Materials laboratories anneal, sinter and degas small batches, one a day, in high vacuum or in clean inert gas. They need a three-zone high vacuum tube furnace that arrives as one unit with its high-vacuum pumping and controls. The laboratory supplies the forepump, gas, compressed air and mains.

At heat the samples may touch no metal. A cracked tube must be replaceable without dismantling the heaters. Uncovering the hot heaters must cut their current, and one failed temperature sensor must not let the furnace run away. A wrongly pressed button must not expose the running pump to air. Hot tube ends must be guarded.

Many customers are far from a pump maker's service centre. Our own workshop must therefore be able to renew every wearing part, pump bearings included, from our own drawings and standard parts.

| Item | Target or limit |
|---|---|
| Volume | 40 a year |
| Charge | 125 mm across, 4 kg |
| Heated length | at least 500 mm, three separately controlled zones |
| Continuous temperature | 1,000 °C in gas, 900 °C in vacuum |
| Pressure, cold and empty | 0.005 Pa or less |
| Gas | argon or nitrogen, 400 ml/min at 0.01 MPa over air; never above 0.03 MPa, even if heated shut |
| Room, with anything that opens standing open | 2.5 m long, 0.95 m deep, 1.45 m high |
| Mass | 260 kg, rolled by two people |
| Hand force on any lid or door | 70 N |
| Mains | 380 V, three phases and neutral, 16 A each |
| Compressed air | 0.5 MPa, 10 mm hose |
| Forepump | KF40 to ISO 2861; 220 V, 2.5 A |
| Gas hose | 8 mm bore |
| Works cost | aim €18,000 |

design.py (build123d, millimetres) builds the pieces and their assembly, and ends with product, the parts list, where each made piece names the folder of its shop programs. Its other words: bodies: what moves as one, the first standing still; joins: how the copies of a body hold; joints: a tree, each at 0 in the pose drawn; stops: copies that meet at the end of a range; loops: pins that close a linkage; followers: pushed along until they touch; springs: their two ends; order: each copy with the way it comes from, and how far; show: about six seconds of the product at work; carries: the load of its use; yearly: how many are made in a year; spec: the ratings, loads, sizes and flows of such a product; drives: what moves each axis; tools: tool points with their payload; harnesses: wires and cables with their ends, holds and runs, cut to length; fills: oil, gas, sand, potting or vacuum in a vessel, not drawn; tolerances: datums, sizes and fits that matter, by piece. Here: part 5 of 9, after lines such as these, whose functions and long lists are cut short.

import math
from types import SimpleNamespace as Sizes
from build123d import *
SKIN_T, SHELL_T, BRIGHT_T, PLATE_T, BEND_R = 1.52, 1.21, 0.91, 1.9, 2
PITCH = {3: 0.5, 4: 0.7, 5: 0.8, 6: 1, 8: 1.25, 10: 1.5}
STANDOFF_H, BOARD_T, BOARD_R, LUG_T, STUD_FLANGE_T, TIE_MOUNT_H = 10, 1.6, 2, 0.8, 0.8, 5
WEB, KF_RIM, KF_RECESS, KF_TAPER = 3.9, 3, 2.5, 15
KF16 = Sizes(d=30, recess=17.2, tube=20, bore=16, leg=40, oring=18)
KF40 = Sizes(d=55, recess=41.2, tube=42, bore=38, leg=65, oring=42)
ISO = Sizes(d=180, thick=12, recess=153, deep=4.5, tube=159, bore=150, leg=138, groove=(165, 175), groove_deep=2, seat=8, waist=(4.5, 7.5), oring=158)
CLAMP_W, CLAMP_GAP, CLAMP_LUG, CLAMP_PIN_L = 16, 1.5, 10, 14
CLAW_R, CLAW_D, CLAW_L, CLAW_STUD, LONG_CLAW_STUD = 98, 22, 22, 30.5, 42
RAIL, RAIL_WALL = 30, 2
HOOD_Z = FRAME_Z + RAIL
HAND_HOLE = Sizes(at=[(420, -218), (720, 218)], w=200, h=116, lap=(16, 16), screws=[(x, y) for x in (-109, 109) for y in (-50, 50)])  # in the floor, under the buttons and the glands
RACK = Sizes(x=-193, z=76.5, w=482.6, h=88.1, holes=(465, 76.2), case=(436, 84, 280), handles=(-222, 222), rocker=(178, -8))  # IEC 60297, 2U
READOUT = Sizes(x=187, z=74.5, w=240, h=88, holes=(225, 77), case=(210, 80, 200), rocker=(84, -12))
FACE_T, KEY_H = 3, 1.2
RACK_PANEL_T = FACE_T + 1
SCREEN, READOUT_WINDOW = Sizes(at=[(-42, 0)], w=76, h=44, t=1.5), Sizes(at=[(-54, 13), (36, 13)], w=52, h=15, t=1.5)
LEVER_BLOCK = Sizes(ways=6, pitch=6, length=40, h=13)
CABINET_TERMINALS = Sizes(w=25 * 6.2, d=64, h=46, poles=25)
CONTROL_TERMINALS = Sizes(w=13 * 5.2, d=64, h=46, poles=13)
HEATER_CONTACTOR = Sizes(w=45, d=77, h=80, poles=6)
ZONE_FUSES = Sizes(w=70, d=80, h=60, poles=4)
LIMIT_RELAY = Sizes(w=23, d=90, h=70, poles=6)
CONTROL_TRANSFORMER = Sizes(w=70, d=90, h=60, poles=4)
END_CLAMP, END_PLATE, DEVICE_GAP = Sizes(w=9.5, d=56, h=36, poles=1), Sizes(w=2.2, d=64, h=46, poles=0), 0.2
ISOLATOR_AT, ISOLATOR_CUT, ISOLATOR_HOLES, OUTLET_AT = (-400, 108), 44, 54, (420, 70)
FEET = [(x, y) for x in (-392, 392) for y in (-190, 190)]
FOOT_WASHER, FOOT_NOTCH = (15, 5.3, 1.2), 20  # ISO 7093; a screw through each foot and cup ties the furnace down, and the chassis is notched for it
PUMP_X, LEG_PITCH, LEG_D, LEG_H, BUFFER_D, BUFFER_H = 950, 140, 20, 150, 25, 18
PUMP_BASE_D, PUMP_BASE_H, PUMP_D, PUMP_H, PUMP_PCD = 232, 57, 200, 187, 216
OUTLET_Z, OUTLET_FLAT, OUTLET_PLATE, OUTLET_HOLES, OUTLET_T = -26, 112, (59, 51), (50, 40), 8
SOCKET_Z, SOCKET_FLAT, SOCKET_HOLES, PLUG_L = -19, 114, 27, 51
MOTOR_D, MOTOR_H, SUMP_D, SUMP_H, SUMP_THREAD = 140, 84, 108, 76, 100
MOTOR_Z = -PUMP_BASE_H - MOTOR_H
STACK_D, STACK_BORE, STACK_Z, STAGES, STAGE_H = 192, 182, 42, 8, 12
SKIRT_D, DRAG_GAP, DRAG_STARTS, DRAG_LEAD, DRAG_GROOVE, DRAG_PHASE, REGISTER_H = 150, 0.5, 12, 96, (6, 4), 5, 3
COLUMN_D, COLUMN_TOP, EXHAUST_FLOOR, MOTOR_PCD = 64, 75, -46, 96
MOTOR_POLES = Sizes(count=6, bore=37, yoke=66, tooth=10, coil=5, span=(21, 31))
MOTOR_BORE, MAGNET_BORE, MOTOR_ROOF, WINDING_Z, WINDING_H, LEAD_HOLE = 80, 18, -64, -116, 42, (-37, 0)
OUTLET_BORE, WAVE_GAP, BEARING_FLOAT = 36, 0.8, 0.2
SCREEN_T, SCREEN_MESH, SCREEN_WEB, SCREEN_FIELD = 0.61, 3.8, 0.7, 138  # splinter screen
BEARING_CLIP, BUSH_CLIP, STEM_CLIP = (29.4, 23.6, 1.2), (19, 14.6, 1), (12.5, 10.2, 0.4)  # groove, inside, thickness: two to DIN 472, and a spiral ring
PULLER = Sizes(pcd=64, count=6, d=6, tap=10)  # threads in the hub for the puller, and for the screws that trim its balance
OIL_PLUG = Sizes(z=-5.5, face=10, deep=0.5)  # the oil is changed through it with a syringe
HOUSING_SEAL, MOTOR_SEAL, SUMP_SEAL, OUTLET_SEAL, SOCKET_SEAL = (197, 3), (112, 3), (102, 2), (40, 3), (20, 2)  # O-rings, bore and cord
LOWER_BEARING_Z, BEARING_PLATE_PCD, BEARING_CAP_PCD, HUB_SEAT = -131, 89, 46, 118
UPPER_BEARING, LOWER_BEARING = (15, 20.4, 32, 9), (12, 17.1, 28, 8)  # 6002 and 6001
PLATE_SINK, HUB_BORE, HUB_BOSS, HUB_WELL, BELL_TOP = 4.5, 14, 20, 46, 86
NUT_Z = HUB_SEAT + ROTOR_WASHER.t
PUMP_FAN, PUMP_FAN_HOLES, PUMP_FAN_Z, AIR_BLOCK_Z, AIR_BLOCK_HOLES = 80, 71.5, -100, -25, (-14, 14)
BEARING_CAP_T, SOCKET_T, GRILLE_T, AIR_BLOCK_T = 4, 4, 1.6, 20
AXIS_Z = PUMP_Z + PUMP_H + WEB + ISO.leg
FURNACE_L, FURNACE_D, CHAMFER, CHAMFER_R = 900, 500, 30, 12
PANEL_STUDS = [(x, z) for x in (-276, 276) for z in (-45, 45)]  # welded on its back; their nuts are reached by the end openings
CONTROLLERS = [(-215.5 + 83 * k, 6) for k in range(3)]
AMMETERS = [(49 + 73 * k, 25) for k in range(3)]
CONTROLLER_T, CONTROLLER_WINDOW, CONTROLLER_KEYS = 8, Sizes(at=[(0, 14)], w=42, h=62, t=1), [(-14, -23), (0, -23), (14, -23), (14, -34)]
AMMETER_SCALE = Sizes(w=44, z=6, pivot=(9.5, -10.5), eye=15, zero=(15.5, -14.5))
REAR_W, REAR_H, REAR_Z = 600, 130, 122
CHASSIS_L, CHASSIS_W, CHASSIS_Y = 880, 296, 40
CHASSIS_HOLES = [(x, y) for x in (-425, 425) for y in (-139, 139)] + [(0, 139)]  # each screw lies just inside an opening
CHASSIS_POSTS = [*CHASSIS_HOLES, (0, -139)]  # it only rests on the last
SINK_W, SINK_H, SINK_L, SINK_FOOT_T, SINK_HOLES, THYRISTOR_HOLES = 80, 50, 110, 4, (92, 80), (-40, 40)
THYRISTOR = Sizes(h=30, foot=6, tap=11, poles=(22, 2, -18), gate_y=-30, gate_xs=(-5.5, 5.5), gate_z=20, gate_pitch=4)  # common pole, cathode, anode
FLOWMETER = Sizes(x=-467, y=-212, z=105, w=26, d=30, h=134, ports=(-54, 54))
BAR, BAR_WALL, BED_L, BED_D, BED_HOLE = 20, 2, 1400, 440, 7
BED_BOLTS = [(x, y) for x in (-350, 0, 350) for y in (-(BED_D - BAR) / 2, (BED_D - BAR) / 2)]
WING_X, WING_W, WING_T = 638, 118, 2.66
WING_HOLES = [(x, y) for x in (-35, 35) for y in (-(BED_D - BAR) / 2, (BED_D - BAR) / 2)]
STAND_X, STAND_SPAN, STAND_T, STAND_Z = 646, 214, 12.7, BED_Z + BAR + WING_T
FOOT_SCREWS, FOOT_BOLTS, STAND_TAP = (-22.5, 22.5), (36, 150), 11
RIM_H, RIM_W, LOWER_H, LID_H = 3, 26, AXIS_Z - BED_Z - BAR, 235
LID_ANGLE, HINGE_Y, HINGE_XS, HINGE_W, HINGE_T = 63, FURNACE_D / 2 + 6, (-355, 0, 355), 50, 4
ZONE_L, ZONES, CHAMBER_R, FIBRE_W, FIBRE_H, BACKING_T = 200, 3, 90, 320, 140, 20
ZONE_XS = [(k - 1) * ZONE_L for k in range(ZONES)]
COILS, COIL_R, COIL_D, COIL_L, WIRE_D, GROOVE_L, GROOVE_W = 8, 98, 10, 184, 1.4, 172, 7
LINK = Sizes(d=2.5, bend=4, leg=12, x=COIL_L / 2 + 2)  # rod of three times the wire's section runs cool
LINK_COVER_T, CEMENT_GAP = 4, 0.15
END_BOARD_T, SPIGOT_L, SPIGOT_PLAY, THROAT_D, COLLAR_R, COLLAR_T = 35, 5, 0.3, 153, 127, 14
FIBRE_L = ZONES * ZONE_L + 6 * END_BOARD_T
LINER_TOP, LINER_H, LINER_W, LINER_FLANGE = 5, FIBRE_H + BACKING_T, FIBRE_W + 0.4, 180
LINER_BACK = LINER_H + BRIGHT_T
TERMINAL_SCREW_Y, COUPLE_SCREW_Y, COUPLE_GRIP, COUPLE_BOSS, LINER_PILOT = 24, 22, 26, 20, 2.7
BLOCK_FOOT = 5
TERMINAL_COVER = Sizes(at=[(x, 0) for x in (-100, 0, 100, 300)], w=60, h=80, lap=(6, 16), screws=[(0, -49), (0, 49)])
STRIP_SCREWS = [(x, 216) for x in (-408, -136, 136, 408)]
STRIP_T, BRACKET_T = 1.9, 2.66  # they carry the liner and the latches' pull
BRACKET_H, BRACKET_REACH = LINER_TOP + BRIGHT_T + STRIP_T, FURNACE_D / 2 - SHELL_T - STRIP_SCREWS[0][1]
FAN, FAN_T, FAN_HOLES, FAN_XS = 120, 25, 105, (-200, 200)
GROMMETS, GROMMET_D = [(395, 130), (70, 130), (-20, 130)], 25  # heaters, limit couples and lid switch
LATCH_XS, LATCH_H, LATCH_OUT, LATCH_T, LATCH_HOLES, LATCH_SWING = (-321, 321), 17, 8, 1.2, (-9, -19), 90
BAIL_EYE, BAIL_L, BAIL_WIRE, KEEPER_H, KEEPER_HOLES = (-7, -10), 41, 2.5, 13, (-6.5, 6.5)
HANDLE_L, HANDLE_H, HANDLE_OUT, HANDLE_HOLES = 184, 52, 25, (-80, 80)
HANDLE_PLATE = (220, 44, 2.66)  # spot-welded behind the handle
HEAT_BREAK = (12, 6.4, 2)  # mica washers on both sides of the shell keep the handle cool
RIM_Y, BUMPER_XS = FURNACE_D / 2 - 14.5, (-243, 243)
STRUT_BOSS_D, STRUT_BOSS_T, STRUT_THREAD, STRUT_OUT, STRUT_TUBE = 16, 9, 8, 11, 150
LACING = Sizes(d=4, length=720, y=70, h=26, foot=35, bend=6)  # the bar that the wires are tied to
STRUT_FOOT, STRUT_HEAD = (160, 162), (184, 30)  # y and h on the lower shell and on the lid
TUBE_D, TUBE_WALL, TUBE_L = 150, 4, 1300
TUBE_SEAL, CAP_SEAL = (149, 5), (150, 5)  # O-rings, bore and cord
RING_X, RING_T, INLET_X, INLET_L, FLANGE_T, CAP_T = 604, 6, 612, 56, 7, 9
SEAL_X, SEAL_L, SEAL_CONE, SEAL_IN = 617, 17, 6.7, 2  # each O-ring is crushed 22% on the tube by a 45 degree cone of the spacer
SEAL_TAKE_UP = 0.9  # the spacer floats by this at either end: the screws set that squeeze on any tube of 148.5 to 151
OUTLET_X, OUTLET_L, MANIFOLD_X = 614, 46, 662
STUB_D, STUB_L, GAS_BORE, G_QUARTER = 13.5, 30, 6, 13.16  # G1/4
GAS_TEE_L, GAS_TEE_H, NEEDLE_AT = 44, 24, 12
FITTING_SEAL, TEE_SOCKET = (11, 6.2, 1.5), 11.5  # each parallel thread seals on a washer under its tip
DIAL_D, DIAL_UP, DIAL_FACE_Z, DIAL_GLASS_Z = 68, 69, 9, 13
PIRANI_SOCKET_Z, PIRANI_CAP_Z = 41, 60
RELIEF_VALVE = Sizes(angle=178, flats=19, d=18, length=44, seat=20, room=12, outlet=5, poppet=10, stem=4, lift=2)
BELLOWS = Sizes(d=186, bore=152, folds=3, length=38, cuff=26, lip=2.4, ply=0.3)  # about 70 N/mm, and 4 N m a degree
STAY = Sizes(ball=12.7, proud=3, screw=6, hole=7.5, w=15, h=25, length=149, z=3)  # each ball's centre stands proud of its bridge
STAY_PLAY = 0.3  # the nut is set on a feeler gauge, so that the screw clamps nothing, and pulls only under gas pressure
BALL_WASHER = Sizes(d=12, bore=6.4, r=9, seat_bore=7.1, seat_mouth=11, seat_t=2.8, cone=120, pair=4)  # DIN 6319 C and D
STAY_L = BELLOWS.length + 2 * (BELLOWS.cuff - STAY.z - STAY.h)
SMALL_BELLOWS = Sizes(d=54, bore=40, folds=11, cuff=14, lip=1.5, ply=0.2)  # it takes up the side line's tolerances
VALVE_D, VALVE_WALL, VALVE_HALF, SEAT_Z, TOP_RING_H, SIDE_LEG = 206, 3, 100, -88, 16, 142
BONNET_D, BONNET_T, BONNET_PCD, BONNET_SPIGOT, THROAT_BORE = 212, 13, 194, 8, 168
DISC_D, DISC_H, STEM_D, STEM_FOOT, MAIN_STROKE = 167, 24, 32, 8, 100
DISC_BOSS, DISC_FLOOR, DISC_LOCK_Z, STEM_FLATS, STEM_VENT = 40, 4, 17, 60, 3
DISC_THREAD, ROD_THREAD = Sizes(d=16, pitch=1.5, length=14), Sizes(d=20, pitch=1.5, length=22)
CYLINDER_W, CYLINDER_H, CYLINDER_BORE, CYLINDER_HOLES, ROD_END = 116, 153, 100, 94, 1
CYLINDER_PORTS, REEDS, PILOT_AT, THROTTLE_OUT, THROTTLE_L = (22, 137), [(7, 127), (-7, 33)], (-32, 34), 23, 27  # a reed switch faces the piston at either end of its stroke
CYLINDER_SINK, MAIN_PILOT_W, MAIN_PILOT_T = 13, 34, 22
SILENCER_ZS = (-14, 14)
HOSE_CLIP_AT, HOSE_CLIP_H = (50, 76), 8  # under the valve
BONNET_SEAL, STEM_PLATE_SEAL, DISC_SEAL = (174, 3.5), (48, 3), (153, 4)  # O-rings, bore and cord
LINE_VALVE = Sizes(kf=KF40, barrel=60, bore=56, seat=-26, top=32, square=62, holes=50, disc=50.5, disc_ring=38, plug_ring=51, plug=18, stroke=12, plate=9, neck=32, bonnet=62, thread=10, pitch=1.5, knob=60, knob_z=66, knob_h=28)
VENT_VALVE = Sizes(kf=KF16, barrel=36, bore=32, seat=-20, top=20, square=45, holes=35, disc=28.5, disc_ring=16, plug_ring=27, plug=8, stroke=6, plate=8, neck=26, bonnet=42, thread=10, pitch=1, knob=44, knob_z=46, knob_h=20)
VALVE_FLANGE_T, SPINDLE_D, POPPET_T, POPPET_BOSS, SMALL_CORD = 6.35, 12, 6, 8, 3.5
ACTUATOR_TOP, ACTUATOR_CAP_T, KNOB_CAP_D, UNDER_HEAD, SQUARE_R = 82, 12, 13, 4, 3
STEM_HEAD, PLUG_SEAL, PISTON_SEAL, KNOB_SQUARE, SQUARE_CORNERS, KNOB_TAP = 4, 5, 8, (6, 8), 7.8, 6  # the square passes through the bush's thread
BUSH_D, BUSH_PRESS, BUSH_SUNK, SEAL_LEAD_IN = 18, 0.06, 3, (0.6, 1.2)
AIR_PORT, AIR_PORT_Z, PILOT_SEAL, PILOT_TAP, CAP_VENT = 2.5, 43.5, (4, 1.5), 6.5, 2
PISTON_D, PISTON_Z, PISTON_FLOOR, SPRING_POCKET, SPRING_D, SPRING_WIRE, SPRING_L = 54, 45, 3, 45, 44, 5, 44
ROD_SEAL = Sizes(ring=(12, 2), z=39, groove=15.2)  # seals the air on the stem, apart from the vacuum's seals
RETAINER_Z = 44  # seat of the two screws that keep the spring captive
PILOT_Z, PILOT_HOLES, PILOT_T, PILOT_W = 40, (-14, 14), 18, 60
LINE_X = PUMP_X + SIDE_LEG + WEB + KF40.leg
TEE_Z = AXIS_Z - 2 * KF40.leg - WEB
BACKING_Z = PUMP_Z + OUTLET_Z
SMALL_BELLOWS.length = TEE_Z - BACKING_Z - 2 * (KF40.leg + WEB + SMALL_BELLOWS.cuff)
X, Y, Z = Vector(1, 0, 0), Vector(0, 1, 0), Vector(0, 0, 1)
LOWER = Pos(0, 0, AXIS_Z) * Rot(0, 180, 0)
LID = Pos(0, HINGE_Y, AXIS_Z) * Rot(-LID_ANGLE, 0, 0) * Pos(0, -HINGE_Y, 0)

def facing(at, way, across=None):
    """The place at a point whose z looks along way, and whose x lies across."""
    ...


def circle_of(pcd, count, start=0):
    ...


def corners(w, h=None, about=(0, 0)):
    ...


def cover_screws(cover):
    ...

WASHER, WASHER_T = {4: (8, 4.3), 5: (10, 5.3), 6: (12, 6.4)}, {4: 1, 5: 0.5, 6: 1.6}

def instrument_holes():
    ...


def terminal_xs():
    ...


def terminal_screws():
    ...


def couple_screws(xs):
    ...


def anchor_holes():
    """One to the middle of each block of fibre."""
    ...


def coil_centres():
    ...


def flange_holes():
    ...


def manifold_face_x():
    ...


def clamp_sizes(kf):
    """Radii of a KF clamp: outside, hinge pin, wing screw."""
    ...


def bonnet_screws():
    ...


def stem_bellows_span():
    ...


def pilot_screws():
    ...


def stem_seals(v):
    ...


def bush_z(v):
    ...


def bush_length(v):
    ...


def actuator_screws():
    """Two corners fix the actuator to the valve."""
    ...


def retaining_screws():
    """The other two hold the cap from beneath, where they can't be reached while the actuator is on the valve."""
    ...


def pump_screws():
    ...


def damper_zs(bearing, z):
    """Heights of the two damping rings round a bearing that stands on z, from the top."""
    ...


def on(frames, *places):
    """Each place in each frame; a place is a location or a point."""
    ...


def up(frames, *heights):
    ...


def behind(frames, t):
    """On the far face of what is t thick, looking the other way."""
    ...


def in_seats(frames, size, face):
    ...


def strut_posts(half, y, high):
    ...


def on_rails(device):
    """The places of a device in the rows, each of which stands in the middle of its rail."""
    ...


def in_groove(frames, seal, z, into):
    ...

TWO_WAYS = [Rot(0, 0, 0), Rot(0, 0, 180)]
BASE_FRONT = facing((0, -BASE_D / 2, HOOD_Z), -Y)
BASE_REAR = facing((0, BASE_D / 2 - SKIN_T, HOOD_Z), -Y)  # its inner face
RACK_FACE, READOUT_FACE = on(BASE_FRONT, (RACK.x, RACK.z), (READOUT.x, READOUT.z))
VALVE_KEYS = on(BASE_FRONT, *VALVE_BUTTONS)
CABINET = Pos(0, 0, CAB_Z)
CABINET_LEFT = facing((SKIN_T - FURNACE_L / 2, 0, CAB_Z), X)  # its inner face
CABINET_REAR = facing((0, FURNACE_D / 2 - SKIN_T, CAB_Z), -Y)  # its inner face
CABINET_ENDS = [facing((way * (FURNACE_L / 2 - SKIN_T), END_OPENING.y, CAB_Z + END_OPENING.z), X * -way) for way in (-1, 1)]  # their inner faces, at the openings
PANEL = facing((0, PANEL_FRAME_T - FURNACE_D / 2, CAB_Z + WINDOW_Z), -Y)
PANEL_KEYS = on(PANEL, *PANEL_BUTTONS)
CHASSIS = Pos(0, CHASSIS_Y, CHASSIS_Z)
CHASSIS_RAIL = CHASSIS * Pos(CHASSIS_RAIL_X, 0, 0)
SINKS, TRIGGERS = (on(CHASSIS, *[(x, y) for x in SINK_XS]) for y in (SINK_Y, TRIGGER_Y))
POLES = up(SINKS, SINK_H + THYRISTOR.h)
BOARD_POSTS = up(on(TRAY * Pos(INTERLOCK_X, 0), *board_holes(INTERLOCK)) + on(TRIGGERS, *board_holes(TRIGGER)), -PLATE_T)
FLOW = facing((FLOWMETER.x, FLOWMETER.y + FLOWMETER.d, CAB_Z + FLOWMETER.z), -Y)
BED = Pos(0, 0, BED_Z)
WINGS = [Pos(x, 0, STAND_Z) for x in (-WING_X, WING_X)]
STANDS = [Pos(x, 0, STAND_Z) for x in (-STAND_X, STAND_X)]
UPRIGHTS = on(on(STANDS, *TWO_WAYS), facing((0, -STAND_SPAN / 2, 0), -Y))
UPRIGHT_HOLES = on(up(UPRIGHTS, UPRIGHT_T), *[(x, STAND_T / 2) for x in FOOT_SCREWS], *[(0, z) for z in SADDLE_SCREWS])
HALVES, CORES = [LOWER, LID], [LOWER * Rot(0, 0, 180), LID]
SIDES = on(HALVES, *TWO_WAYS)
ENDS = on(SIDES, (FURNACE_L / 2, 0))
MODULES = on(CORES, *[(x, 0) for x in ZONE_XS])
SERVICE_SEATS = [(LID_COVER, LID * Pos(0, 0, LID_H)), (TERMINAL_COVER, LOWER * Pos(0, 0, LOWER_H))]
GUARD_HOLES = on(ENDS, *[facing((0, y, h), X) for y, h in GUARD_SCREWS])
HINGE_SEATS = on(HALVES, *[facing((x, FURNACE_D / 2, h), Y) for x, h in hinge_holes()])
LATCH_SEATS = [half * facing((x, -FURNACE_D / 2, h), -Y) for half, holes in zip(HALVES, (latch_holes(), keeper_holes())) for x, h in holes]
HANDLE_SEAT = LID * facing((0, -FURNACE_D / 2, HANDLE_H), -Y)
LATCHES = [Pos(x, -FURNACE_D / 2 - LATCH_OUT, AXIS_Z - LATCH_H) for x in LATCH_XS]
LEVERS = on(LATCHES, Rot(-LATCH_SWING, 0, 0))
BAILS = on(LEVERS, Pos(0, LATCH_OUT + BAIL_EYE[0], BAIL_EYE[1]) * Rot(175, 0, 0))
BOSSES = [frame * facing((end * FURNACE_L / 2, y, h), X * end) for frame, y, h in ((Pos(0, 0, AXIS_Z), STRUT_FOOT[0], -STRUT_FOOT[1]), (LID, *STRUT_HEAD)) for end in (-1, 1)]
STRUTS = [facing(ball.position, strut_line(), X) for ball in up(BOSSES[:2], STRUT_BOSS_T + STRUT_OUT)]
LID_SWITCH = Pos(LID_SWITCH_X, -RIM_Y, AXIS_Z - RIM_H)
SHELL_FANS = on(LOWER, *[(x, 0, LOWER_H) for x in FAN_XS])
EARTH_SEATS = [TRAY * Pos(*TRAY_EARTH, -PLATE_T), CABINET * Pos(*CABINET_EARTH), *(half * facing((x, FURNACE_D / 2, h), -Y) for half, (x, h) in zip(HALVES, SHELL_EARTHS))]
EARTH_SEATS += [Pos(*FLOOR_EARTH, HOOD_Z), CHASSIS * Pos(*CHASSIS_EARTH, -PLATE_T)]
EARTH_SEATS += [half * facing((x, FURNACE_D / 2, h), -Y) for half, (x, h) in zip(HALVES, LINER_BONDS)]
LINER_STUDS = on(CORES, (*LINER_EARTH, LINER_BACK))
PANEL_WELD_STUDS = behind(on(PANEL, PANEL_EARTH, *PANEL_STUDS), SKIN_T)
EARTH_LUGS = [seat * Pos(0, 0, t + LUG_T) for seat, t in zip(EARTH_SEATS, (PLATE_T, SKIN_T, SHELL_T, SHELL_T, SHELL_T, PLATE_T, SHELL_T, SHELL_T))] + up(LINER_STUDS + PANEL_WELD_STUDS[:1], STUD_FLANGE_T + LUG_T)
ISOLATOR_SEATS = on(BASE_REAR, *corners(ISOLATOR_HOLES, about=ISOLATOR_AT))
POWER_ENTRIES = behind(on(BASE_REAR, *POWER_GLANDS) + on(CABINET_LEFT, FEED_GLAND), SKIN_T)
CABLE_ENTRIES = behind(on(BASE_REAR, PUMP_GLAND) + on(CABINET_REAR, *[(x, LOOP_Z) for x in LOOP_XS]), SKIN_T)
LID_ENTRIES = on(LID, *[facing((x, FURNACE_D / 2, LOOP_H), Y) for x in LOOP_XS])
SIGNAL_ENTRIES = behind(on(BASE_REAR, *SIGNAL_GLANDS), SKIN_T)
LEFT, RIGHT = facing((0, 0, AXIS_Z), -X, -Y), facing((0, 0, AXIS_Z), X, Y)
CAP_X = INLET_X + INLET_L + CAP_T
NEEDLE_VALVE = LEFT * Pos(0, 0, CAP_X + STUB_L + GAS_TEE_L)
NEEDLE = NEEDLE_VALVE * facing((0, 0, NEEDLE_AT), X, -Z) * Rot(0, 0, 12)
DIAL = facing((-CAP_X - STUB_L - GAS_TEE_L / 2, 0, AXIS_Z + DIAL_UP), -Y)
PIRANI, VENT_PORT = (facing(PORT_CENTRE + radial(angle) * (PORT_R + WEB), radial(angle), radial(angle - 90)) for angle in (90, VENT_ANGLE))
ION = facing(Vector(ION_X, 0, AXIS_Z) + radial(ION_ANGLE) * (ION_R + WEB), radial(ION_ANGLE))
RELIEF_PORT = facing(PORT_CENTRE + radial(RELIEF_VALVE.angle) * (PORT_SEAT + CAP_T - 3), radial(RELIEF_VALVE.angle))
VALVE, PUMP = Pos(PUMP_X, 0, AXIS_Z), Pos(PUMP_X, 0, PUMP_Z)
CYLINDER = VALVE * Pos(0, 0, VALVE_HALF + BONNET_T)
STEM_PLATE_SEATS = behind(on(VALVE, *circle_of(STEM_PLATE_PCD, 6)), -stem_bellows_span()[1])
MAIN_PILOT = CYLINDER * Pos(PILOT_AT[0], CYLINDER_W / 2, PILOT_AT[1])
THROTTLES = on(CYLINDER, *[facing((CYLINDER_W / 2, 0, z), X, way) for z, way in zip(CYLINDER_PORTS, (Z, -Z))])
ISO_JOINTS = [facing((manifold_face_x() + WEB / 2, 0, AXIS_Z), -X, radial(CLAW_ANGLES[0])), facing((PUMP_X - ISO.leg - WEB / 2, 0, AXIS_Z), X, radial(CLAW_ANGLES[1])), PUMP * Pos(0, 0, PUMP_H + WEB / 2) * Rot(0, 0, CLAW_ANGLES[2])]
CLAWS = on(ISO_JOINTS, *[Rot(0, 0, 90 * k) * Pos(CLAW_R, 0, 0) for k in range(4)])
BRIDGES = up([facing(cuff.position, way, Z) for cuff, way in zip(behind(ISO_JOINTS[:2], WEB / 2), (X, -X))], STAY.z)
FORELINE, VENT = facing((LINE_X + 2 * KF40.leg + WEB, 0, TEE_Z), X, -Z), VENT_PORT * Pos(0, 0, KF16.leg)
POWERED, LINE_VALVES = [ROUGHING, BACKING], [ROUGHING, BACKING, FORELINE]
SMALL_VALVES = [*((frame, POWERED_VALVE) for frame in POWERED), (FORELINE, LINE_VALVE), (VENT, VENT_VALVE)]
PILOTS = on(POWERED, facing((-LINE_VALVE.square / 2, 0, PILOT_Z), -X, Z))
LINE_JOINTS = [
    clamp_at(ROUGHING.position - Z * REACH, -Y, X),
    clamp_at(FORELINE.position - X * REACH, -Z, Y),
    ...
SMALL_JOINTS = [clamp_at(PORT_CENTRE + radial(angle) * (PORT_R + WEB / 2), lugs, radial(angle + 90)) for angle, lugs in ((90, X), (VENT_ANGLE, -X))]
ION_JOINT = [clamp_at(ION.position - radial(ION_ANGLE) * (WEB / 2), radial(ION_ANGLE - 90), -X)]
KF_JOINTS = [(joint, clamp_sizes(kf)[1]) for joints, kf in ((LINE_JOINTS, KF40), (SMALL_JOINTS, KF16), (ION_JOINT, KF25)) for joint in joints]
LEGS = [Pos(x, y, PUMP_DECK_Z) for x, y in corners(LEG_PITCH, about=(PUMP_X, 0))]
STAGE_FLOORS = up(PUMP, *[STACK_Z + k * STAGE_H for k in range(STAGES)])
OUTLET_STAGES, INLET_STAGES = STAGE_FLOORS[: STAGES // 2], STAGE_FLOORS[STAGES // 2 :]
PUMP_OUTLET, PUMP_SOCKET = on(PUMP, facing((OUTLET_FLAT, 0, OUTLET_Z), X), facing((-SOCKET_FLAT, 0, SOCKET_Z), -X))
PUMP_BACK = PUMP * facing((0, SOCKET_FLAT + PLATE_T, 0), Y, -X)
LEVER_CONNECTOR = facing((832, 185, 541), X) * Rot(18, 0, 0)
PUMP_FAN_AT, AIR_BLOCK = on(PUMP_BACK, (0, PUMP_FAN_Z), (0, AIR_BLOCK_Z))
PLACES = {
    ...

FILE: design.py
    "Board screw": up(BOARD_POSTS, STANDOFF_H + BOARD_T),
    "Earth stud": EARTH_SEATS,
    "Earth washer": EARTH_LUGS,
    "Earth nut": up(EARTH_LUGS, WASHER_T[4]),
    "Pump controller": [RACK_FACE],
    "Controller screen": in_seats(RACK_FACE, SCREEN, RACK_PANEL_T),
    "Drive keypad": [RACK_FACE],
    "Drive lamps": [RACK_FACE],
    "Controller handle": on(RACK_FACE, *[(x, 0, FACE_T) for x in RACK.handles]),
    "Controller rocker": on(RACK_FACE, (*RACK.rocker, RACK_PANEL_T)),
    "Vacuum readout": [READOUT_FACE],
    "Readout window": in_seats(READOUT_FACE, READOUT_WINDOW, FACE_T),
    "Readout keypad": [READOUT_FACE],
    "Readout lamps": [READOUT_FACE],
    "Readout rocker": on(READOUT_FACE, (*READOUT.rocker, FACE_T)),
    "Instrument screw": up(on(BASE_FRONT, *instrument_holes()), FACE_T),
    "Valve button": VALVE_KEYS,
    "Valve button cap": VALVE_KEYS,
    "Valve button nut": behind(VALVE_KEYS, SKIN_T),
    "Isolator": behind(on(BASE_REAR, ISOLATOR_AT), SKIN_T),
    "Isolator handle": behind(on(BASE_REAR, ISOLATOR_AT), SKIN_T),
    "Long device screw": behind(ISOLATOR_SEATS, SKIN_T + 4) + on(up(SINKS, SINK_FOOT_T), *corners(*SINK_HOLES)),
    "Forepump socket": behind(on(BASE_REAR, OUTLET_AT), SKIN_T),
    "Socket nut": on(BASE_REAR, OUTLET_AT),
    "Power gland": POWER_ENTRIES,
    "Power gland nut": behind(POWER_ENTRIES, SKIN_T),
    "Cable gland": CABLE_ENTRIES[::2] + LID_ENTRIES[1:],
    "Conduit gland": [CABLE_ENTRIES[1], LID_ENTRIES[0]],
    "Cable gland nut": behind(CABLE_ENTRIES, SKIN_T) + behind(LID_ENTRIES, SHELL_T),
    "Signal gland": SIGNAL_ENTRIES,
    "Signal gland nut": behind(SIGNAL_ENTRIES, SKIN_T),
    # Control cabinet
    "Cabinet wrapper": [CABINET],
    "Cabinet left end": up(CABINET_LEFT, -SKIN_T),
    "Cabinet right end": up(CABINET_LEFT, FURNACE_L - 2 * SKIN_T),
    "Cabinet cover": on(CABINET_REAR, (0, REAR_Z, -SKIN_T - SHELL_T)),
    "End cover": behind(CABINET_ENDS, SKIN_T),
    "Cabinet nut": behind(on(BED, *BED_BOLTS), SKIN_T),
    "Rubber foot": on(CABINET, *FEET),
    "Foot washer": on(up(CABINET, SKIN_T), *FEET),
    "Foot screw": on(up(CABINET, SKIN_T + FOOT_WASHER[2]), *FEET),
    "Control panel": up(PANEL, -SKIN_T),
    "Panel frame": up(PANEL, -SKIN_T),
    "Panel seat": up(PANEL, -SKIN_T - PLATE_T),
    "Panel stud": PANEL_WELD_STUDS,
    "Small nut": behind(on(PANEL, *PANEL_STUDS), SKIN_T + PLATE_T + WASHER_T[4]) + behind(on(PUMP_FAN_AT, *corners(PUMP_FAN_HOLES)), PLATE_T),
    "Temperature controller": on(PANEL, *CONTROLLERS),
    "Controller window": in_seats(on(PANEL, *CONTROLLERS), CONTROLLER_WINDOW, CONTROLLER_T),
    "Controller keypad": on(PANEL, *CONTROLLERS),
    "Controller clip": up(on(PANEL, *CONTROLLERS), -SKIN_T),
    "Ammeter": on(PANEL, *AMMETERS),
    "Ammeter scale": up(on(PANEL, *AMMETERS), AMMETER_SCALE.z),
    "Ammeter clip": up(on(PANEL, *AMMETERS), -SKIN_T),
    "Signal lamp": PANEL_KEYS[:2],
    "Lamp lens": PANEL_KEYS[:2],
    "Stop button": PANEL_KEYS[2:3],
    "Start button": PANEL_KEYS[3:4],
    "Stop button cap": PANEL_KEYS[2:3],
    "Start button cap": PANEL_KEYS[3:4],
    "Selector switch": PANEL_KEYS[4:],
    "Selector knob": PANEL_KEYS[4:],
    "Panel button nut": behind(PANEL_KEYS, SKIN_T),
    "Chassis plate": up(CHASSIS, -PLATE_T),
    "Chassis standoff": on(CABINET * Pos(0, CHASSIS_Y), *CHASSIS_POSTS),
    "Chassis screw": on(CHASSIS, *CHASSIS_HOLES),
    "Chassis rail": [CHASSIS_RAIL],
    "Cabinet terminals": on_rails(CABINET_TERMINALS),
    "Control terminals": on_rails(CONTROL_TERMINALS),
    "Heater contactor": on_rails(HEATER_CONTACTOR),
    "Zone fuses": on_rails(ZONE_FUSES),
    "Control transformer": on_rails(CONTROL_TRANSFORMER),
    "Limit relay": on_rails(LIMIT_RELAY),
    "End clamp": on_rails(END_CLAMP),
    "Terminal end plate": on_rails(END_PLATE),
    "Heat sink": SINKS,
    "Thyristor": up(SINKS, SINK_H),
    "Thyristor screw": on(SINKS, *[(0, y, SINK_H + THYRISTOR.foot) for y in THYRISTOR_HOLES]),
    "Thyristor link": on(POLES, Pos(0, sum(THYRISTOR.poles[1:]) / 2) * Rot(0, 0, 90)),
    "Pole screw": on(POLES, *[(0, y, z) for y, z in zip(THYRISTOR.poles, (LUG_T, SKIN_T + LUG_T, SKIN_T))]),
    "Trigger board": up(TRIGGERS, STANDOFF_H - PLATE_T),
    "Flowmeter bracket": [Pos(-FURNACE_L / 2, FLOW.position.Y, FLOW.position.Z)],
    "Flowmeter": [FLOW],
    "Flowmeter scale": [FLOW],
    "Flowmeter knob": on(FLOW, (0, FLOWMETER.ports[1], FLOWMETER.d)),
    "Flowmeter nut": behind(on(FLOW, *[(0, y) for y in FLOWMETER.ports]), SKIN_T),
    # Black frame and stands
    "Bed rail": on(on(BED, *TWO_WAYS), (0, (BAR - BED_D) / 2)),
    "Bed end bar": on(on(BED * Rot(0, 0, -90), *TWO_WAYS), (0, (BAR - BED_L) / 2)),
    "Bed cross bar": on(on(BED * Rot(0, 0, -90), *TWO_WAYS), (0, (BAR - FURNACE_L) / 2)),
    "Bed sleeve": on(up(BED, BAR_WALL), *BED_BOLTS),
    "Bed bolt": on(up(BED, BAR + SHELL_T), *BED_BOLTS),
    "Wing plate": up(WINGS, -WING_T),
    "Bed rivet nut": on(up(WINGS, -WING_T), *WING_HOLES),
    "Wing plate screw": on(WINGS, *WING_HOLES),
    "Stand foot": STANDS,
    "Stand bolt": on(up(STANDS, STAND_T), *corners(*FOOT_BOLTS)),
    "Stand washer": behind(on(STANDS, *corners(*FOOT_BOLTS)), WING_T) + UPRIGHT_HOLES,
    "Stand nut": behind(on(STANDS, *corners(*FOOT_BOLTS)), WING_T + WASHER_T[6]),
    "Tall upright": UPRIGHTS[:2],
    "Short upright": UPRIGHTS[2:],
    "Saddle": up(RIGHT, -STAND_X, STAND_X),
    "Upright screw": up(UPRIGHT_HOLES, WASHER_T[6]),
    # Furnace halves: the lower half's copies come first
    "Lower shell": [LOWER],
    "Lower shell end": ENDS[:2],
    "Lid shell": [LID],
    "Lid end": ENDS[2:],
    "Lid cover": up(LID, LID_H),
    "Terminal cover": on(up(LOWER, LOWER_H), *TERMINAL_COVER.at),
    "Service screw": [seat for cover, face in SERVICE_SEATS for seat in on(up(face, SHELL_T), *cover_screws(cover))] + behind(on(Pos(0, 0, HOOD_Z), *cover_screws(HAND_HOLE)), SHELL_T),
    "Liner bracket": on(SIDES, *[(x, FURNACE_D / 2 - SHELL_T, BRACKET_H) for x, _ in STRIP_SCREWS]),
    "Strut boss": BOSSES,
    "Lower strut post": strut_posts(LOWER, STRUT_FOOT[0], LOWER_H),
    "Lid strut post": strut_posts(LID, STRUT_HEAD[0], LID_H),
    "Handle plate": behind(HANDLE_SEAT, SHELL_T),
    "Liner": CORES,
    "Liner stud": LINER_STUDS,
    "Lacing bar": on(HALVES, (0, LACING.y, LINER_BACK)),
    "Vent strip": up(SIDES, LINER_TOP + BRIGHT_T),
    "Strip nut": on(up(SIDES, BRACKET_H + BRACKET_T), *STRIP_SCREWS),
    "Strip screw": behind(on(up(SIDES, BRACKET_H), *STRIP_SCREWS), STRIP_T),
    "Backing board": up(CORES, FIBRE_H),
    "Heater module": MODULES,
    "Heating element": on(MODULES, *[facing(centre - X * (COIL_L / 2), X) for centre in coil_centres()]),
    "Coil link": on(MODULES, *[facing((a + b) / 2 + X * ((-1) ** k * LINK.x), X * (-1) ** k, b - a) for k, (a, b) in enumerate(zip(coil_centres(), coil_centres()[1:]))]),
    "Left terminal rod": MODULES,
    "Right terminal rod": MODULES,
    "Link cover": on(MODULES, *[facing(X * (end * (ZONE_L / 2 - LINK_COVER_T)), X * end, Y * end) for end in (-1, 1)]),
    "End board": on(SIDES, *[(ZONES * ZONE_L / 2 + k * END_BOARD_T, 0) for k in range(2)]),
    "Vestibule": on(SIDES, (FIBRE_L / 2 - END_BOARD_T, 0)),
    "Fibre collar": ENDS,
    "Fibre anchor": on(SIDES, *[facing((x, LINER_W / 2 + BRIGHT_T, h), Y) for x, h in anchor_holes()]),
    "Heater terminal": on(CORES, *[(x, 0, LINER_BACK) for x in terminal_xs()]),
    "Terminal screw": on(up(CORES, LINER_BACK + BLOCK_FOOT), *terminal_screws(), *couple_screws(ZONE_XS)),
    "Thermocouple": MODULES[ZONES:],
    "Couple junction": MODULES[ZONES:],
    "Limit couple": MODULES[:ZONES],
    "Couple block": up(MODULES, LINER_BACK),
    "Couple set screw": on(MODULES, facing((0, -COUPLE_BOSS / 2, LINER_BACK + COUPLE_GRIP), -Y)),
    "Guard": ENDS,
    "Guard trim": ENDS,

    "Guard nut": behind(GUARD_HOLES, SHELL_T),
    "Guard screw": up(GUARD_HOLES, BRIGHT_T),
    "Shell fan": SHELL_FANS,
    "Shell fan wheel": SHELL_FANS,
    "Fan screw": on(up(SHELL_FANS, FAN_T), *corners(FAN_HOLES)),
    "Grommet": on(up(LOWER, LOWER_H - SHELL_T), *GROMMETS),
    "Fixed leaf": [Pos(x, HINGE_Y, AXIS_Z) for x in HINGE_XS],
    "Lid leaf": on(LID, *[(x, HINGE_Y) for x in HINGE_XS]),
    "Hinge nut": behind(HINGE_SEATS, SHELL_T),
    "Hinge screw": up(HINGE_SEATS, HINGE_T),
    "Lid handle": up(HANDLE_SEAT, HEAT_BREAK[2]),
    "Handle washer": up(on(HANDLE_SEAT, *[(x, 0) for x in HANDLE_HOLES]), 0, -SHELL_T - HANDLE_PLATE[2] - HEAT_BREAK[2]),
    "Handle screw": behind(on(HANDLE_SEAT, *[(x, 0) for x in HANDLE_HOLES]), SHELL_T + HANDLE_PLATE[2] + HEAT_BREAK[2]),
    "Latch base": LATCHES,
    "Latch lever": LEVERS,
    "Latch bail": BAILS,
    "Latch keeper": on(LID, *[(x, -FURNACE_D / 2, KEEPER_H) for x in LATCH_XS]),
    "Latch nut": behind(LATCH_SEATS, SHELL_T),
    "Latch screw": up(LATCH_SEATS, LATCH_T),
    "Lid bumper": [facing((x, RIM_Y, AXIS_Z - RIM_H), -Z) for x in BUMPER_XS],
    "Lid switch": [LID_SWITCH],
    "Lid switch plunger": [LID_SWITCH],
    "Lid switch nut": [LID_SWITCH],
    "Gas spring tube": STRUTS,
    "Gas spring rod": STRUTS,
    "Ball stud": up(BOSSES, STRUT_BOSS_T),
    # Tube, flanges and gas inlet
    "Quartz tube": [RIGHT],
    "Pressure ring": up(LEFT, RING_X),
    "Tube seal": up([LEFT, RIGHT], SEAL_X + SEAL_IN, SEAL_X + SEAL_L - SEAL_IN),
    "Seal spacer": up([LEFT, RIGHT], SEAL_X + SEAL_TAKE_UP),
    "Tube cushion": up([LEFT, RIGHT], TUBE_L / 2),
    "Inlet sleeve": up(LEFT, INLET_X),
    "Cap seal": in_groove(LEFT, CAP_SEAL, INLET_X + INLET_L, -1),
    "End cap": up(LEFT, INLET_X + INLET_L),
    "Flange screw": on([*behind(LEFT, -RING_X), *up(LEFT, CAP_X), *behind(RIGHT, FLANGE_T - OUTLET_X - OUTLET_L)], *flange_holes()) + up(STEM_PLATE_SEATS, WASHER_T[5]),
    "Gas stub": [*up(LEFT, CAP_X), RELIEF_PORT],
    "Gas tee": up(LEFT, CAP_X + STUB_L),
    "Fitting seal": up(on(up(LEFT, CAP_X + STUB_L), Rot(180, 0, 0), (0, 0, GAS_TEE_L), facing((0, GAS_TEE_H, GAS_TEE_L / 2), Y)) + behind(RELIEF_PORT, -STUB_L), -TEE_SOCKET),
    "Needle valve": [NEEDLE_VALVE],
    "Needle stem": [NEEDLE],
    "Dial gauge": [DIAL],
    "Dial face": up(DIAL, DIAL_FACE_Z),
    "Dial socket": on(DIAL, facing((0, GAS_TEE_H - DIAL_UP, 0), Y)),
    "Dial pointer": up(DIAL, DIAL_FACE_Z),
    "Dial glass": up(DIAL, DIAL_GLASS_Z),
    "Outlet sleeve": up(RIGHT, OUTLET_X),
    "Manifold": up(RIGHT, MANIFOLD_X),
    "Small port": behind([PIRANI, VENT_PORT], WEB),
    "Ion port": behind(ION, WEB),
    "Pirani head": [PIRANI],
    "Pirani socket": up(PIRANI, PIRANI_SOCKET_Z),
    "Pirani cap": up(PIRANI, PIRANI_CAP_Z),
    "Ion head": [ION],
    "Relief valve": up(RELIEF_PORT, STUB_L),
    "Relief poppet": up(RELIEF_PORT, STUB_L + RELIEF_VALVE.seat),
    # Bellows, rings and clamps
    "Large bellows": up(RIGHT, manifold_face_x() + WEB + BELLOWS.cuff),
    "Large cuff": behind(ISO_JOINTS[:2], WEB / 2),
    "Stay bridge": BRIDGES,
    "Stay sleeve": up(BRIDGES[0], STAY.h + STAY_L / 2),
    "Conical seat washer": behind(BRIDGES, 0),
    "Spherical washer": behind(BRIDGES, 0),
    "Stay screw": behind(BRIDGES[0], BALL_WASHER.pair),
    "Stay nut": behind(BRIDGES[1], BALL_WASHER.pair + STAY_PLAY),
    "Weld flange": behind(ISO_JOINTS, WEB / 2) + up(ISO_JOINTS, WEB / 2),
    "ISO ring": ISO_JOINTS,
    "ISO seal": ISO_JOINTS,
    "Claw bolt": CLAWS[:4] + CLAWS[8:],
    "Long claw bolt": CLAWS[4:8],
    "Claw jaw": CLAWS,
    "Claw nut": up(CLAWS, CLAW_L),
    "KF40 ring": LINE_JOINTS,
    "KF40 seal": LINE_JOINTS,
    "KF40 clamp fork": LINE_JOINTS,
    "KF40 clamp tongue": LINE_JOINTS,
    "KF16 ring": SMALL_JOINTS,
    "KF16 seal": SMALL_JOINTS,
    "KF16 clamp fork": SMALL_JOINTS,
    "KF16 clamp tongue": SMALL_JOINTS,
    "KF25 ring": ION_JOINT,
    "KF25 seal": ION_JOINT,
    "KF25 clamp fork": ION_JOINT,
    "KF25 clamp tongue": ION_JOINT,
    "Clamp pin": [joint * Pos(-r, 0, -CLAMP_PIN_L / 2) for joint, r in KF_JOINTS],
    "Wing screw": [joint * facing((r, -CLAMP_LUG, 0), -Y, Z) for joint, r in KF_JOINTS],
    # Main valve
    "Valve shell": [VALVE],
    "Valve seat": [VALVE],
    "Valve top ring": [VALVE],
    "Valve neck": on(VALVE, facing((-ISO.leg, 0, 0), X, Z)),
    "Valve side port": on(VALVE, facing((SIDE_LEG, 0, 0), -X, Z)),
    "Valve bonnet": up(VALVE, VALVE_HALF),
    "Bonnet seal": in_groove(VALVE, BONNET_SEAL, VALVE_HALF, -1),
    "Bonnet screw": on(up(CYLINDER, -BONNET_T / 2), *bonnet_screws()),
    "Stem plate": up(VALVE, VALVE_HALF - BONNET_SPIGOT),
    "Stem plate seal": in_groove(VALVE, STEM_PLATE_SEAL, VALVE_HALF - BONNET_SPIGOT, -1),
    "Stem plate washer": STEM_PLATE_SEATS,
    "Stem bellows": up(VALVE, stem_bellows_span()[0]),
    "Main stem": up(VALVE, SEAT_Z + DISC_H),
    "Main disc": up(VALVE, SEAT_Z),
    "Disc set screw": on(VALVE, facing((DISC_THREAD.d / 2 + 12, 0, SEAT_Z + DISC_LOCK_Z), X)),
    "Main disc seal": in_groove(VALVE, DISC_SEAL, SEAT_Z, 1),
    "Air cylinder": [CYLINDER],
    "Cylinder rod": up(VALVE, ROD_END),
    "Cylinder screw": on(up(CYLINDER, CYLINDER_H - CYLINDER_SINK), *corners(CYLINDER_HOLES)),
    "Throttle": THROTTLES,
    "Reed switch": on(CYLINDER, *[facing((x, -CYLINDER_W / 2, z), -Y) for x, z in REEDS]),
    "Main pilot": [MAIN_PILOT],
    "Silencer": on(MAIN_PILOT, *[facing((-MAIN_PILOT_W / 2, MAIN_PILOT_T / 2, z), -X) for z in SILENCER_ZS]),
    "Hose clip": behind(on(VALVE, HOSE_CLIP_AT), VALVE_HALF),
    "Lever connector": [LEVER_CONNECTOR],
    "Connector levers": on(up(LEVER_CONNECTOR, LEVER_BLOCK.h / 2), *TWO_WAYS),
    # Side line: roughing, backing and foreline valves in turn, then the vent valve
    "Line barrel": LINE_VALVES,
    "Line port": on(LINE_VALVES, facing((KF40.leg, 0, 0), -X, Z)),
    "Line flange": up(LINE_VALVES, LINE_VALVE.top - VALVE_FLANGE_T),
    "Line disc": up(LINE_VALVES, LINE_VALVE.seat),
    "Line disc seal": in_groove(LINE_VALVES, (0, SMALL_CORD), LINE_VALVE.seat, 1),
    "Line bonnet seal": up(LINE_VALVES, LINE_VALVE.top - PLUG_SEAL),
    "Circlip": [frame * Pos(0, 0, v.seat + POPPET_T + STEM_HEAD + 0.1) for frame, v in SMALL_VALVES],
    "Stem seal": [place for frame, v in SMALL_VALVES for place in up(frame, *stem_seals(v))],
    "Piston stem": POWERED,
    "Actuator housing": POWERED,
    "Actuator piston": up(POWERED, PISTON_Z),
    "Piston seal": up(POWERED, PISTON_Z + PISTON_SEAL),
    "Rod seal": up(POWERED, ROD_SEAL.z),
    "Actuator spring": up(POWERED, PISTON_Z + PISTON_FLOOR),
    "Actuator cap": up(POWERED, ACTUATOR_TOP),
    "Actuator screw": on(up(POWERED, ACTUATOR_TOP + UNDER_HEAD), *actuator_screws()),
    "Retaining screw": behind(on(up(POWERED, RETAINER_Z), *retaining_screws()), 0),
    "Roughing pilot": PILOTS[:1],
    "Backing pilot": PILOTS[1:],
    "Pilot seal": in_groove(on(PILOTS, (AIR_PORT_Z - PILOT_Z, 0)), PILOT_SEAL, 0, 1),
    "Pilot screw": on(PILOTS, *[(-2, y, PILOT_T - 4) for y in PILOT_HOLES]),
    "Hand stem": [FORELINE],
    "Hand bonnet": [FORELINE],
    "Hand bush": up(FORELINE, bush_z(LINE_VALVE)),
    "Handwheel": up(FORELINE, LINE_VALVE.knob_z),
    "Vent barrel": [VENT],
    "Vent port": on(VENT, facing((KF16.leg, 0, 0), -X, Z)),
    "Vent flange": up(VENT, VENT_VALVE.top - VALVE_FLANGE_T),
    "Vent disc": up(VENT, VENT_VALVE.seat),
    "Vent disc seal": in_groove(VENT, (0, SMALL_CORD), VENT_VALVE.seat, 1),
    "Vent bonnet seal": up(VENT, VENT_VALVE.top - PLUG_SEAL),
    "Vent stem": [VENT],
    "Vent bonnet": [VENT],
    "Vent bush": up(VENT, bush_z(VENT_VALVE)),
    "Vent knob": up(VENT, VENT_VALVE.knob_z),
    "Bush clip": [frame * Pos(0, 0, v.bonnet - BUSH_SUNK) for frame, v in SMALL_VALVES[2:]],
    "Hand bonnet screw": [place for frame, v in SMALL_VALVES[2:] for place in on(up(frame, v.top + UNDER_HEAD), *corners(v.holes))],
    "Knob screw": [frame * Pos(0, 0, v.knob_z + KNOB_SQUARE[1] + 4) for frame, v in SMALL_VALVES[2:]],
    "Knob cap": [frame * Pos(0, 0, v.knob_z + v.knob_h - 3.5) for frame, v in SMALL_VALVES[2:]],
    "Tee run": [Pos(LINE_X, 0, TEE_Z)],
    "Tee branch": [facing((LINE_X + KF40.leg, 0, TEE_Z), -X, Z)],
    "Small bellows": [Pos(LINE_X, 0, BACKING_Z + KF40.leg + WEB + SMALL_BELLOWS.cuff)],
    "Small cuff": [Pos(LINE_X, 0, BACKING_Z + KF40.leg + WEB), facing((LINE_X, 0, TEE_Z - KF40.leg - WEB), -Z)],
    "Foreline stub": on(FORELINE, facing((KF40.leg + WEB, 0, 0), X)),
    # Turbomolecular pump
    "Pump housing": [PUMP],
    "Pump base": [PUMP],
    "Housing seal": in_groove(PUMP, HOUSING_SEAL, 0, -1),
    "Housing screw": behind(on(PUMP, *pump_screws()), PUMP_BASE_H),
    "Motor housing": [PUMP],
    "Motor seal": in_groove(PUMP, MOTOR_SEAL, -PUMP_BASE_H, -1),
    "Motor screw": on(PUMP, *[(x, y, EXHAUST_FLOOR + lug) for (x, y), lug in zip(circle_of(MOTOR_PCD, 4, 45), (0, LUG_T, 0, 0))]),
    "Motor stator": up(PUMP, WINDING_Z),
    "Motor winding": up(PUMP, WINDING_Z),
    "Motor magnet": up(PUMP, WINDING_Z + MOTOR_POLES.coil),
    "Pump shaft": [PUMP],
    "Upper inner ring": up(PUMP, COLUMN_TOP - UPPER_BEARING[3]),
    "Upper outer ring": up(PUMP, COLUMN_TOP - UPPER_BEARING[3]),
    "Upper damping ring": up(PUMP, *damper_zs(UPPER_BEARING, COLUMN_TOP - UPPER_BEARING[3])),
    "Lower inner ring": up(PUMP, LOWER_BEARING_Z),
    "Lower outer ring": up(PUMP, LOWER_BEARING_Z),
    "Lower damping ring": up(PUMP, *damper_zs(LOWER_BEARING, LOWER_BEARING_Z)),
    "Wave washer": up(PUMP, LOWER_BEARING_Z + LOWER_BEARING[3]),
    "Bearing clip": up(PUMP, LOWER_BEARING_Z - BEARING_FLOAT - BEARING_CLIP[2]),
    "Bearing plate": up(PUMP, LOWER_BEARING_Z),
    "Bearing cap": up(PUMP, COLUMN_TOP),
    "Oil slinger": up(PUMP, COLUMN_TOP),
    "Bearing screw": behind(on(PUMP, *circle_of(BEARING_PLATE_PCD, 3)), -LOWER_BEARING_Z - PLATE_SINK) + on(up(PUMP, COLUMN_TOP + BEARING_CAP_T), *circle_of(BEARING_CAP_PCD, 3)),
    "Oil cone": up(PUMP, LOWER_BEARING_Z),
    "Oil sump": up(PUMP, MOTOR_Z),
    "Oil plug": on(PUMP, facing((0, SUMP_D / 2 - OIL_PLUG.deep, MOTOR_Z + OIL_PLUG.z), Y)),
    "Sump seal": in_groove(PUMP, SUMP_SEAL, MOTOR_Z, 1),
    "Rotor hub": [PUMP],
    "Outlet rotor disc": OUTLET_STAGES,
    "Inlet rotor disc": INLET_STAGES,
    "Rotor washer": up(PUMP, HUB_SEAT),
    "Rotor nut": up(PUMP, NUT_Z),
    "Trim screw": on(up(PUMP, STACK_Z + STAGES * STAGE_H), *circle_of(PULLER.pcd, PULLER.count // 2)),
    "Drag stator": up(PUMP, REGISTER_H),
    "Outlet stator half": on(OUTLET_STAGES, *TWO_WAYS),
    "Inlet stator half": on(INLET_STAGES, *TWO_WAYS),
    "Stator spacer": STAGE_FLOORS,
    "Stack spring": up(PUMP, STACK_Z + STAGES * STAGE_H),
    "Inlet screen": up(PUMP, PUMP_H - ISO.deep),
    "Screen ring": up(PUMP, PUMP_H - ISO.deep + SCREEN_T),
    "Pump outlet": [PUMP_OUTLET],
    "Outlet seal": in_groove(PUMP_OUTLET, OUTLET_SEAL, 0, 1),
    "Outlet screw": on(up(PUMP_OUTLET, OUTLET_T), *corners(*OUTLET_HOLES)),
    "Pump socket": [PUMP_SOCKET],
    "Socket seal": in_groove(PUMP_SOCKET, SOCKET_SEAL, 0, 1),
    "Socket screw": on(up(PUMP_SOCKET, SOCKET_T), *corners(SOCKET_HOLES)),
    "Pump plug": [PUMP_SOCKET],
    "Pump leg": up(LEGS, BUFFER_H),
    "Pump buffer": LEGS,
    "Buffer screw": behind(LEGS, SKIN_T + RAIL_WALL),
    "Fan plate": up(PUMP_BACK, -PLATE_T),
    "Pump fan": [PUMP_FAN_AT],
    "Pump fan wheel": [PUMP_FAN_AT],
    "Fan grille": up(PUMP_FAN_AT, FAN_T),
    "Pump fan screw": on(up(PUMP_FAN_AT, FAN_T + GRILLE_T), *corners(PUMP_FAN_HOLES)),
    "Air block": [AIR_BLOCK],
    "Air block screw": on(AIR_BLOCK, *[(x, 0, AIR_BLOCK_T) for x in AIR_BLOCK_HOLES]) + on(CYLINDER, *[facing((x, CYLINDER_W / 2 + MAIN_PILOT_T, z), Y) for x, z in pilot_screws()]),
}

# ======== Materials, finishes and what is bought ========

WHITE, BLACK, PANEL_BLACK = "#e2e2e4 paint", "#22262c paint", "#2b3038 paint"
STEEL, SHEET, STAINLESS, ALLOY = "mild steel S235", "steel DC01", "stainless steel 304", "aluminium 6061-T6"
GALVANISED = "galvanised steel DX51D"
DARK, GREY, IVORY = "#1e2024 plastic", "#b9bcc0 plastic", "#e9e6dc plastic"
ANODISED, CHALK, KANTHAL = "#1e2024 anodised", "#f6f2ec ceramic", "kanthal FeCrAl"
FIBRE = "ceramic fibre board"  # of the 1500 C alumina grade
FIRED = "blackened steel"  # no coat, but the oxide that the first firing grows
STEM_STEEL = "stainless steel 17-4PH"  # bar as sold, aged to H1150: 5 N m on a knob's square is 0.3 of its yield


def thread(d, pitch, start, end, male=False):
    """From start to end: two points, or two heights on the piece's z."""
    start, end = (list(p) if isinstance(p, tuple) else [0, 0, p] for p in (start, end))
    return {"male": male, "d": d, "pitch": pitch, "from": start, "to": end}


def clamp_thread(kf):
    return thread(5, 0.8, (clamp_sizes(kf)[2], CLAMP_GAP, 0), (clamp_sizes(kf)[2], CLAMP_LUG, 0))


def rivet_thread(size):
    return thread(size.d, PITCH[size.d], size.thread - size.length, -size.length)


def stem_thread(v):
    return thread(v.thread, v.pitch, bush_z(v) - v.stroke, v.knob_z, True)


def bush_thread(v):
    return thread(v.thread, v.pitch, 0, bush_length(v))


def made(material, finish=None, *threads):
    return {"material": material, "finish": finish or material} | ({"threads": list(threads)} if threads else {})


def standard(name, finish="stainless steel"):
    return {"bought": name, "finish": finish}


def oring(bore, cord, material="rubber FKM", finish="black rubber"):
    return {"bought": f"ORING {bore}x{cord}", "material": material, "finish": finish}


def unit(name, finish, material, grams, *threads):
    return {"bought": name, "finish": finish, "material": material, "grams": grams} | ({"threads": list(threads)} if threads else {})


CASTER_UNIT = "levelling caster, wheel 50, 250 kg"
RELIEF_UNIT = "vacuum-tight relief valve G1/4, stainless 316, sprung poppet with FKM seal, opens at 0.15 bar, full lift at 0.2 bar"
DRIVE_UNIT = "turbo pump drive controller, 19 inch 2U, 220 V 700 W"
READOUT_UNIT = "compound vacuum gauge readout 220 V 45 W"
CONTROLLER_UNIT = "programmable PID temperature controller 48x96, 220 V 5 W"
AMMETER_UNIT = "moving-iron panel ammeter 48x48, 0-30 A"
VALVE_KEY_UNIT = "latching push button 25 mm, ring-lit, 24 V"
STOP_KEY_UNIT = "push button 19 mm, break contact (NC), ring-lit, 24 V"
START_KEY_UNIT = "push button 19 mm, make contact (NO), ring-lit, 24 V"
LAMP_UNIT = "signal lamp 19 mm, 24 V"
SELECTOR_UNIT = "selector switch 19 mm, two positions, 250 V 5 A"
ISOLATOR_UNIT = "rotary isolator switch, 4 poles, 400 V 25 A"
FLOW_UNIT = "acrylic float flowmeter with valve, 50-500 ml/min"
FAN_UNIT = "all-metal axial fan 120x25, 220 V 15 W"
PUMP_FAN_UNIT = "axial fan 80x25, 24 V 3 W"
HINGE_UNIT = "butt hinge 50x52, stainless"
LATCH_UNIT = "toggle latch with wire bail, stainless"
SWITCH_UNIT = "plunger switch, panel mount, 250 V 5 A"
STRUT_UNIT = "gas spring 18/8, stroke 70, 400 N, with ball studs M8"  # two, fully pressed in, balance the shut lid's 76 N m
NEEDLE_UNIT = "needle valve G1/4 with hose barb 8, stainless 316"
COUPLE_UNIT = "type K thermocouple, wires 2.5, in ceramic beads, 8 x 160"
DIAL_UNIT = "compound dial gauge 63, -0.1 to 0.15 MPa, M14x1.5"
PIRANI_UNIT = "Pirani gauge head KF16"
CYLINDER_UNIT = "compact air cylinder, bore 100, stroke 100, double-acting, with two reed switches 24 V"
PILOT_UNIT = "solenoid pilot valve 5/2, 24 V 3 W, with fittings and silencers"
LEVER_UNIT = "through lever connector, 6 ways, 32 A"
MOTOR_UNIT = "frameless brushless motor 80x42, 500 W, 27000 rpm, with a Hall sensor"
TOOTHED_WASHER = unit("toothed lock washer DIN 6798 A4.3", "stainless steel", "stainless spring steel 301", 0.2)  # it bites through paint

PIECES = {
    # Base
    "Base rail": made(STEEL, WHITE),
    "Base end rail": made(STEEL, WHITE),
    "Base cross rail": made(STEEL, WHITE),
    "Caster plate": made(STEEL, WHITE),
    "Base post": made(STEEL, WHITE),
    "Furnace bearer": made(STEEL, WHITE),
    "Pump bearer": made(STEEL, WHITE),
    "Base floor": made(SHEET, WHITE),
    "Floor cover": made(GALVANISED, "zinc steel"),
    "Hood top": made(SHEET, WHITE),
    "Hood front": made(SHEET, WHITE),
    "Hood rear": made(SHEET, WHITE),
    "Base hatch": made(SHEET, WHITE),
    "Cover nut": standard("CLINCH M4"),
    "Cover washer": TOOTHED_WASHER,
    "Cover screw": standard("ISO7045 M4x8"),
    "Caster top": unit(CASTER_UNIT, "blackened steel", STEEL, 230),
    "Caster body": unit(CASTER_UNIT, "#dcdcd4 paint", "aluminium A380", 260),
    "Caster wheel": unit(CASTER_UNIT, DARK, "PA6", 50),
    "Caster pad": unit(CASTER_UNIT, "black rubber", "rubber NBR", 110),
    "Caster thumbwheel": unit(CASTER_UNIT, "#b0222a plastic", "PA6", 20),
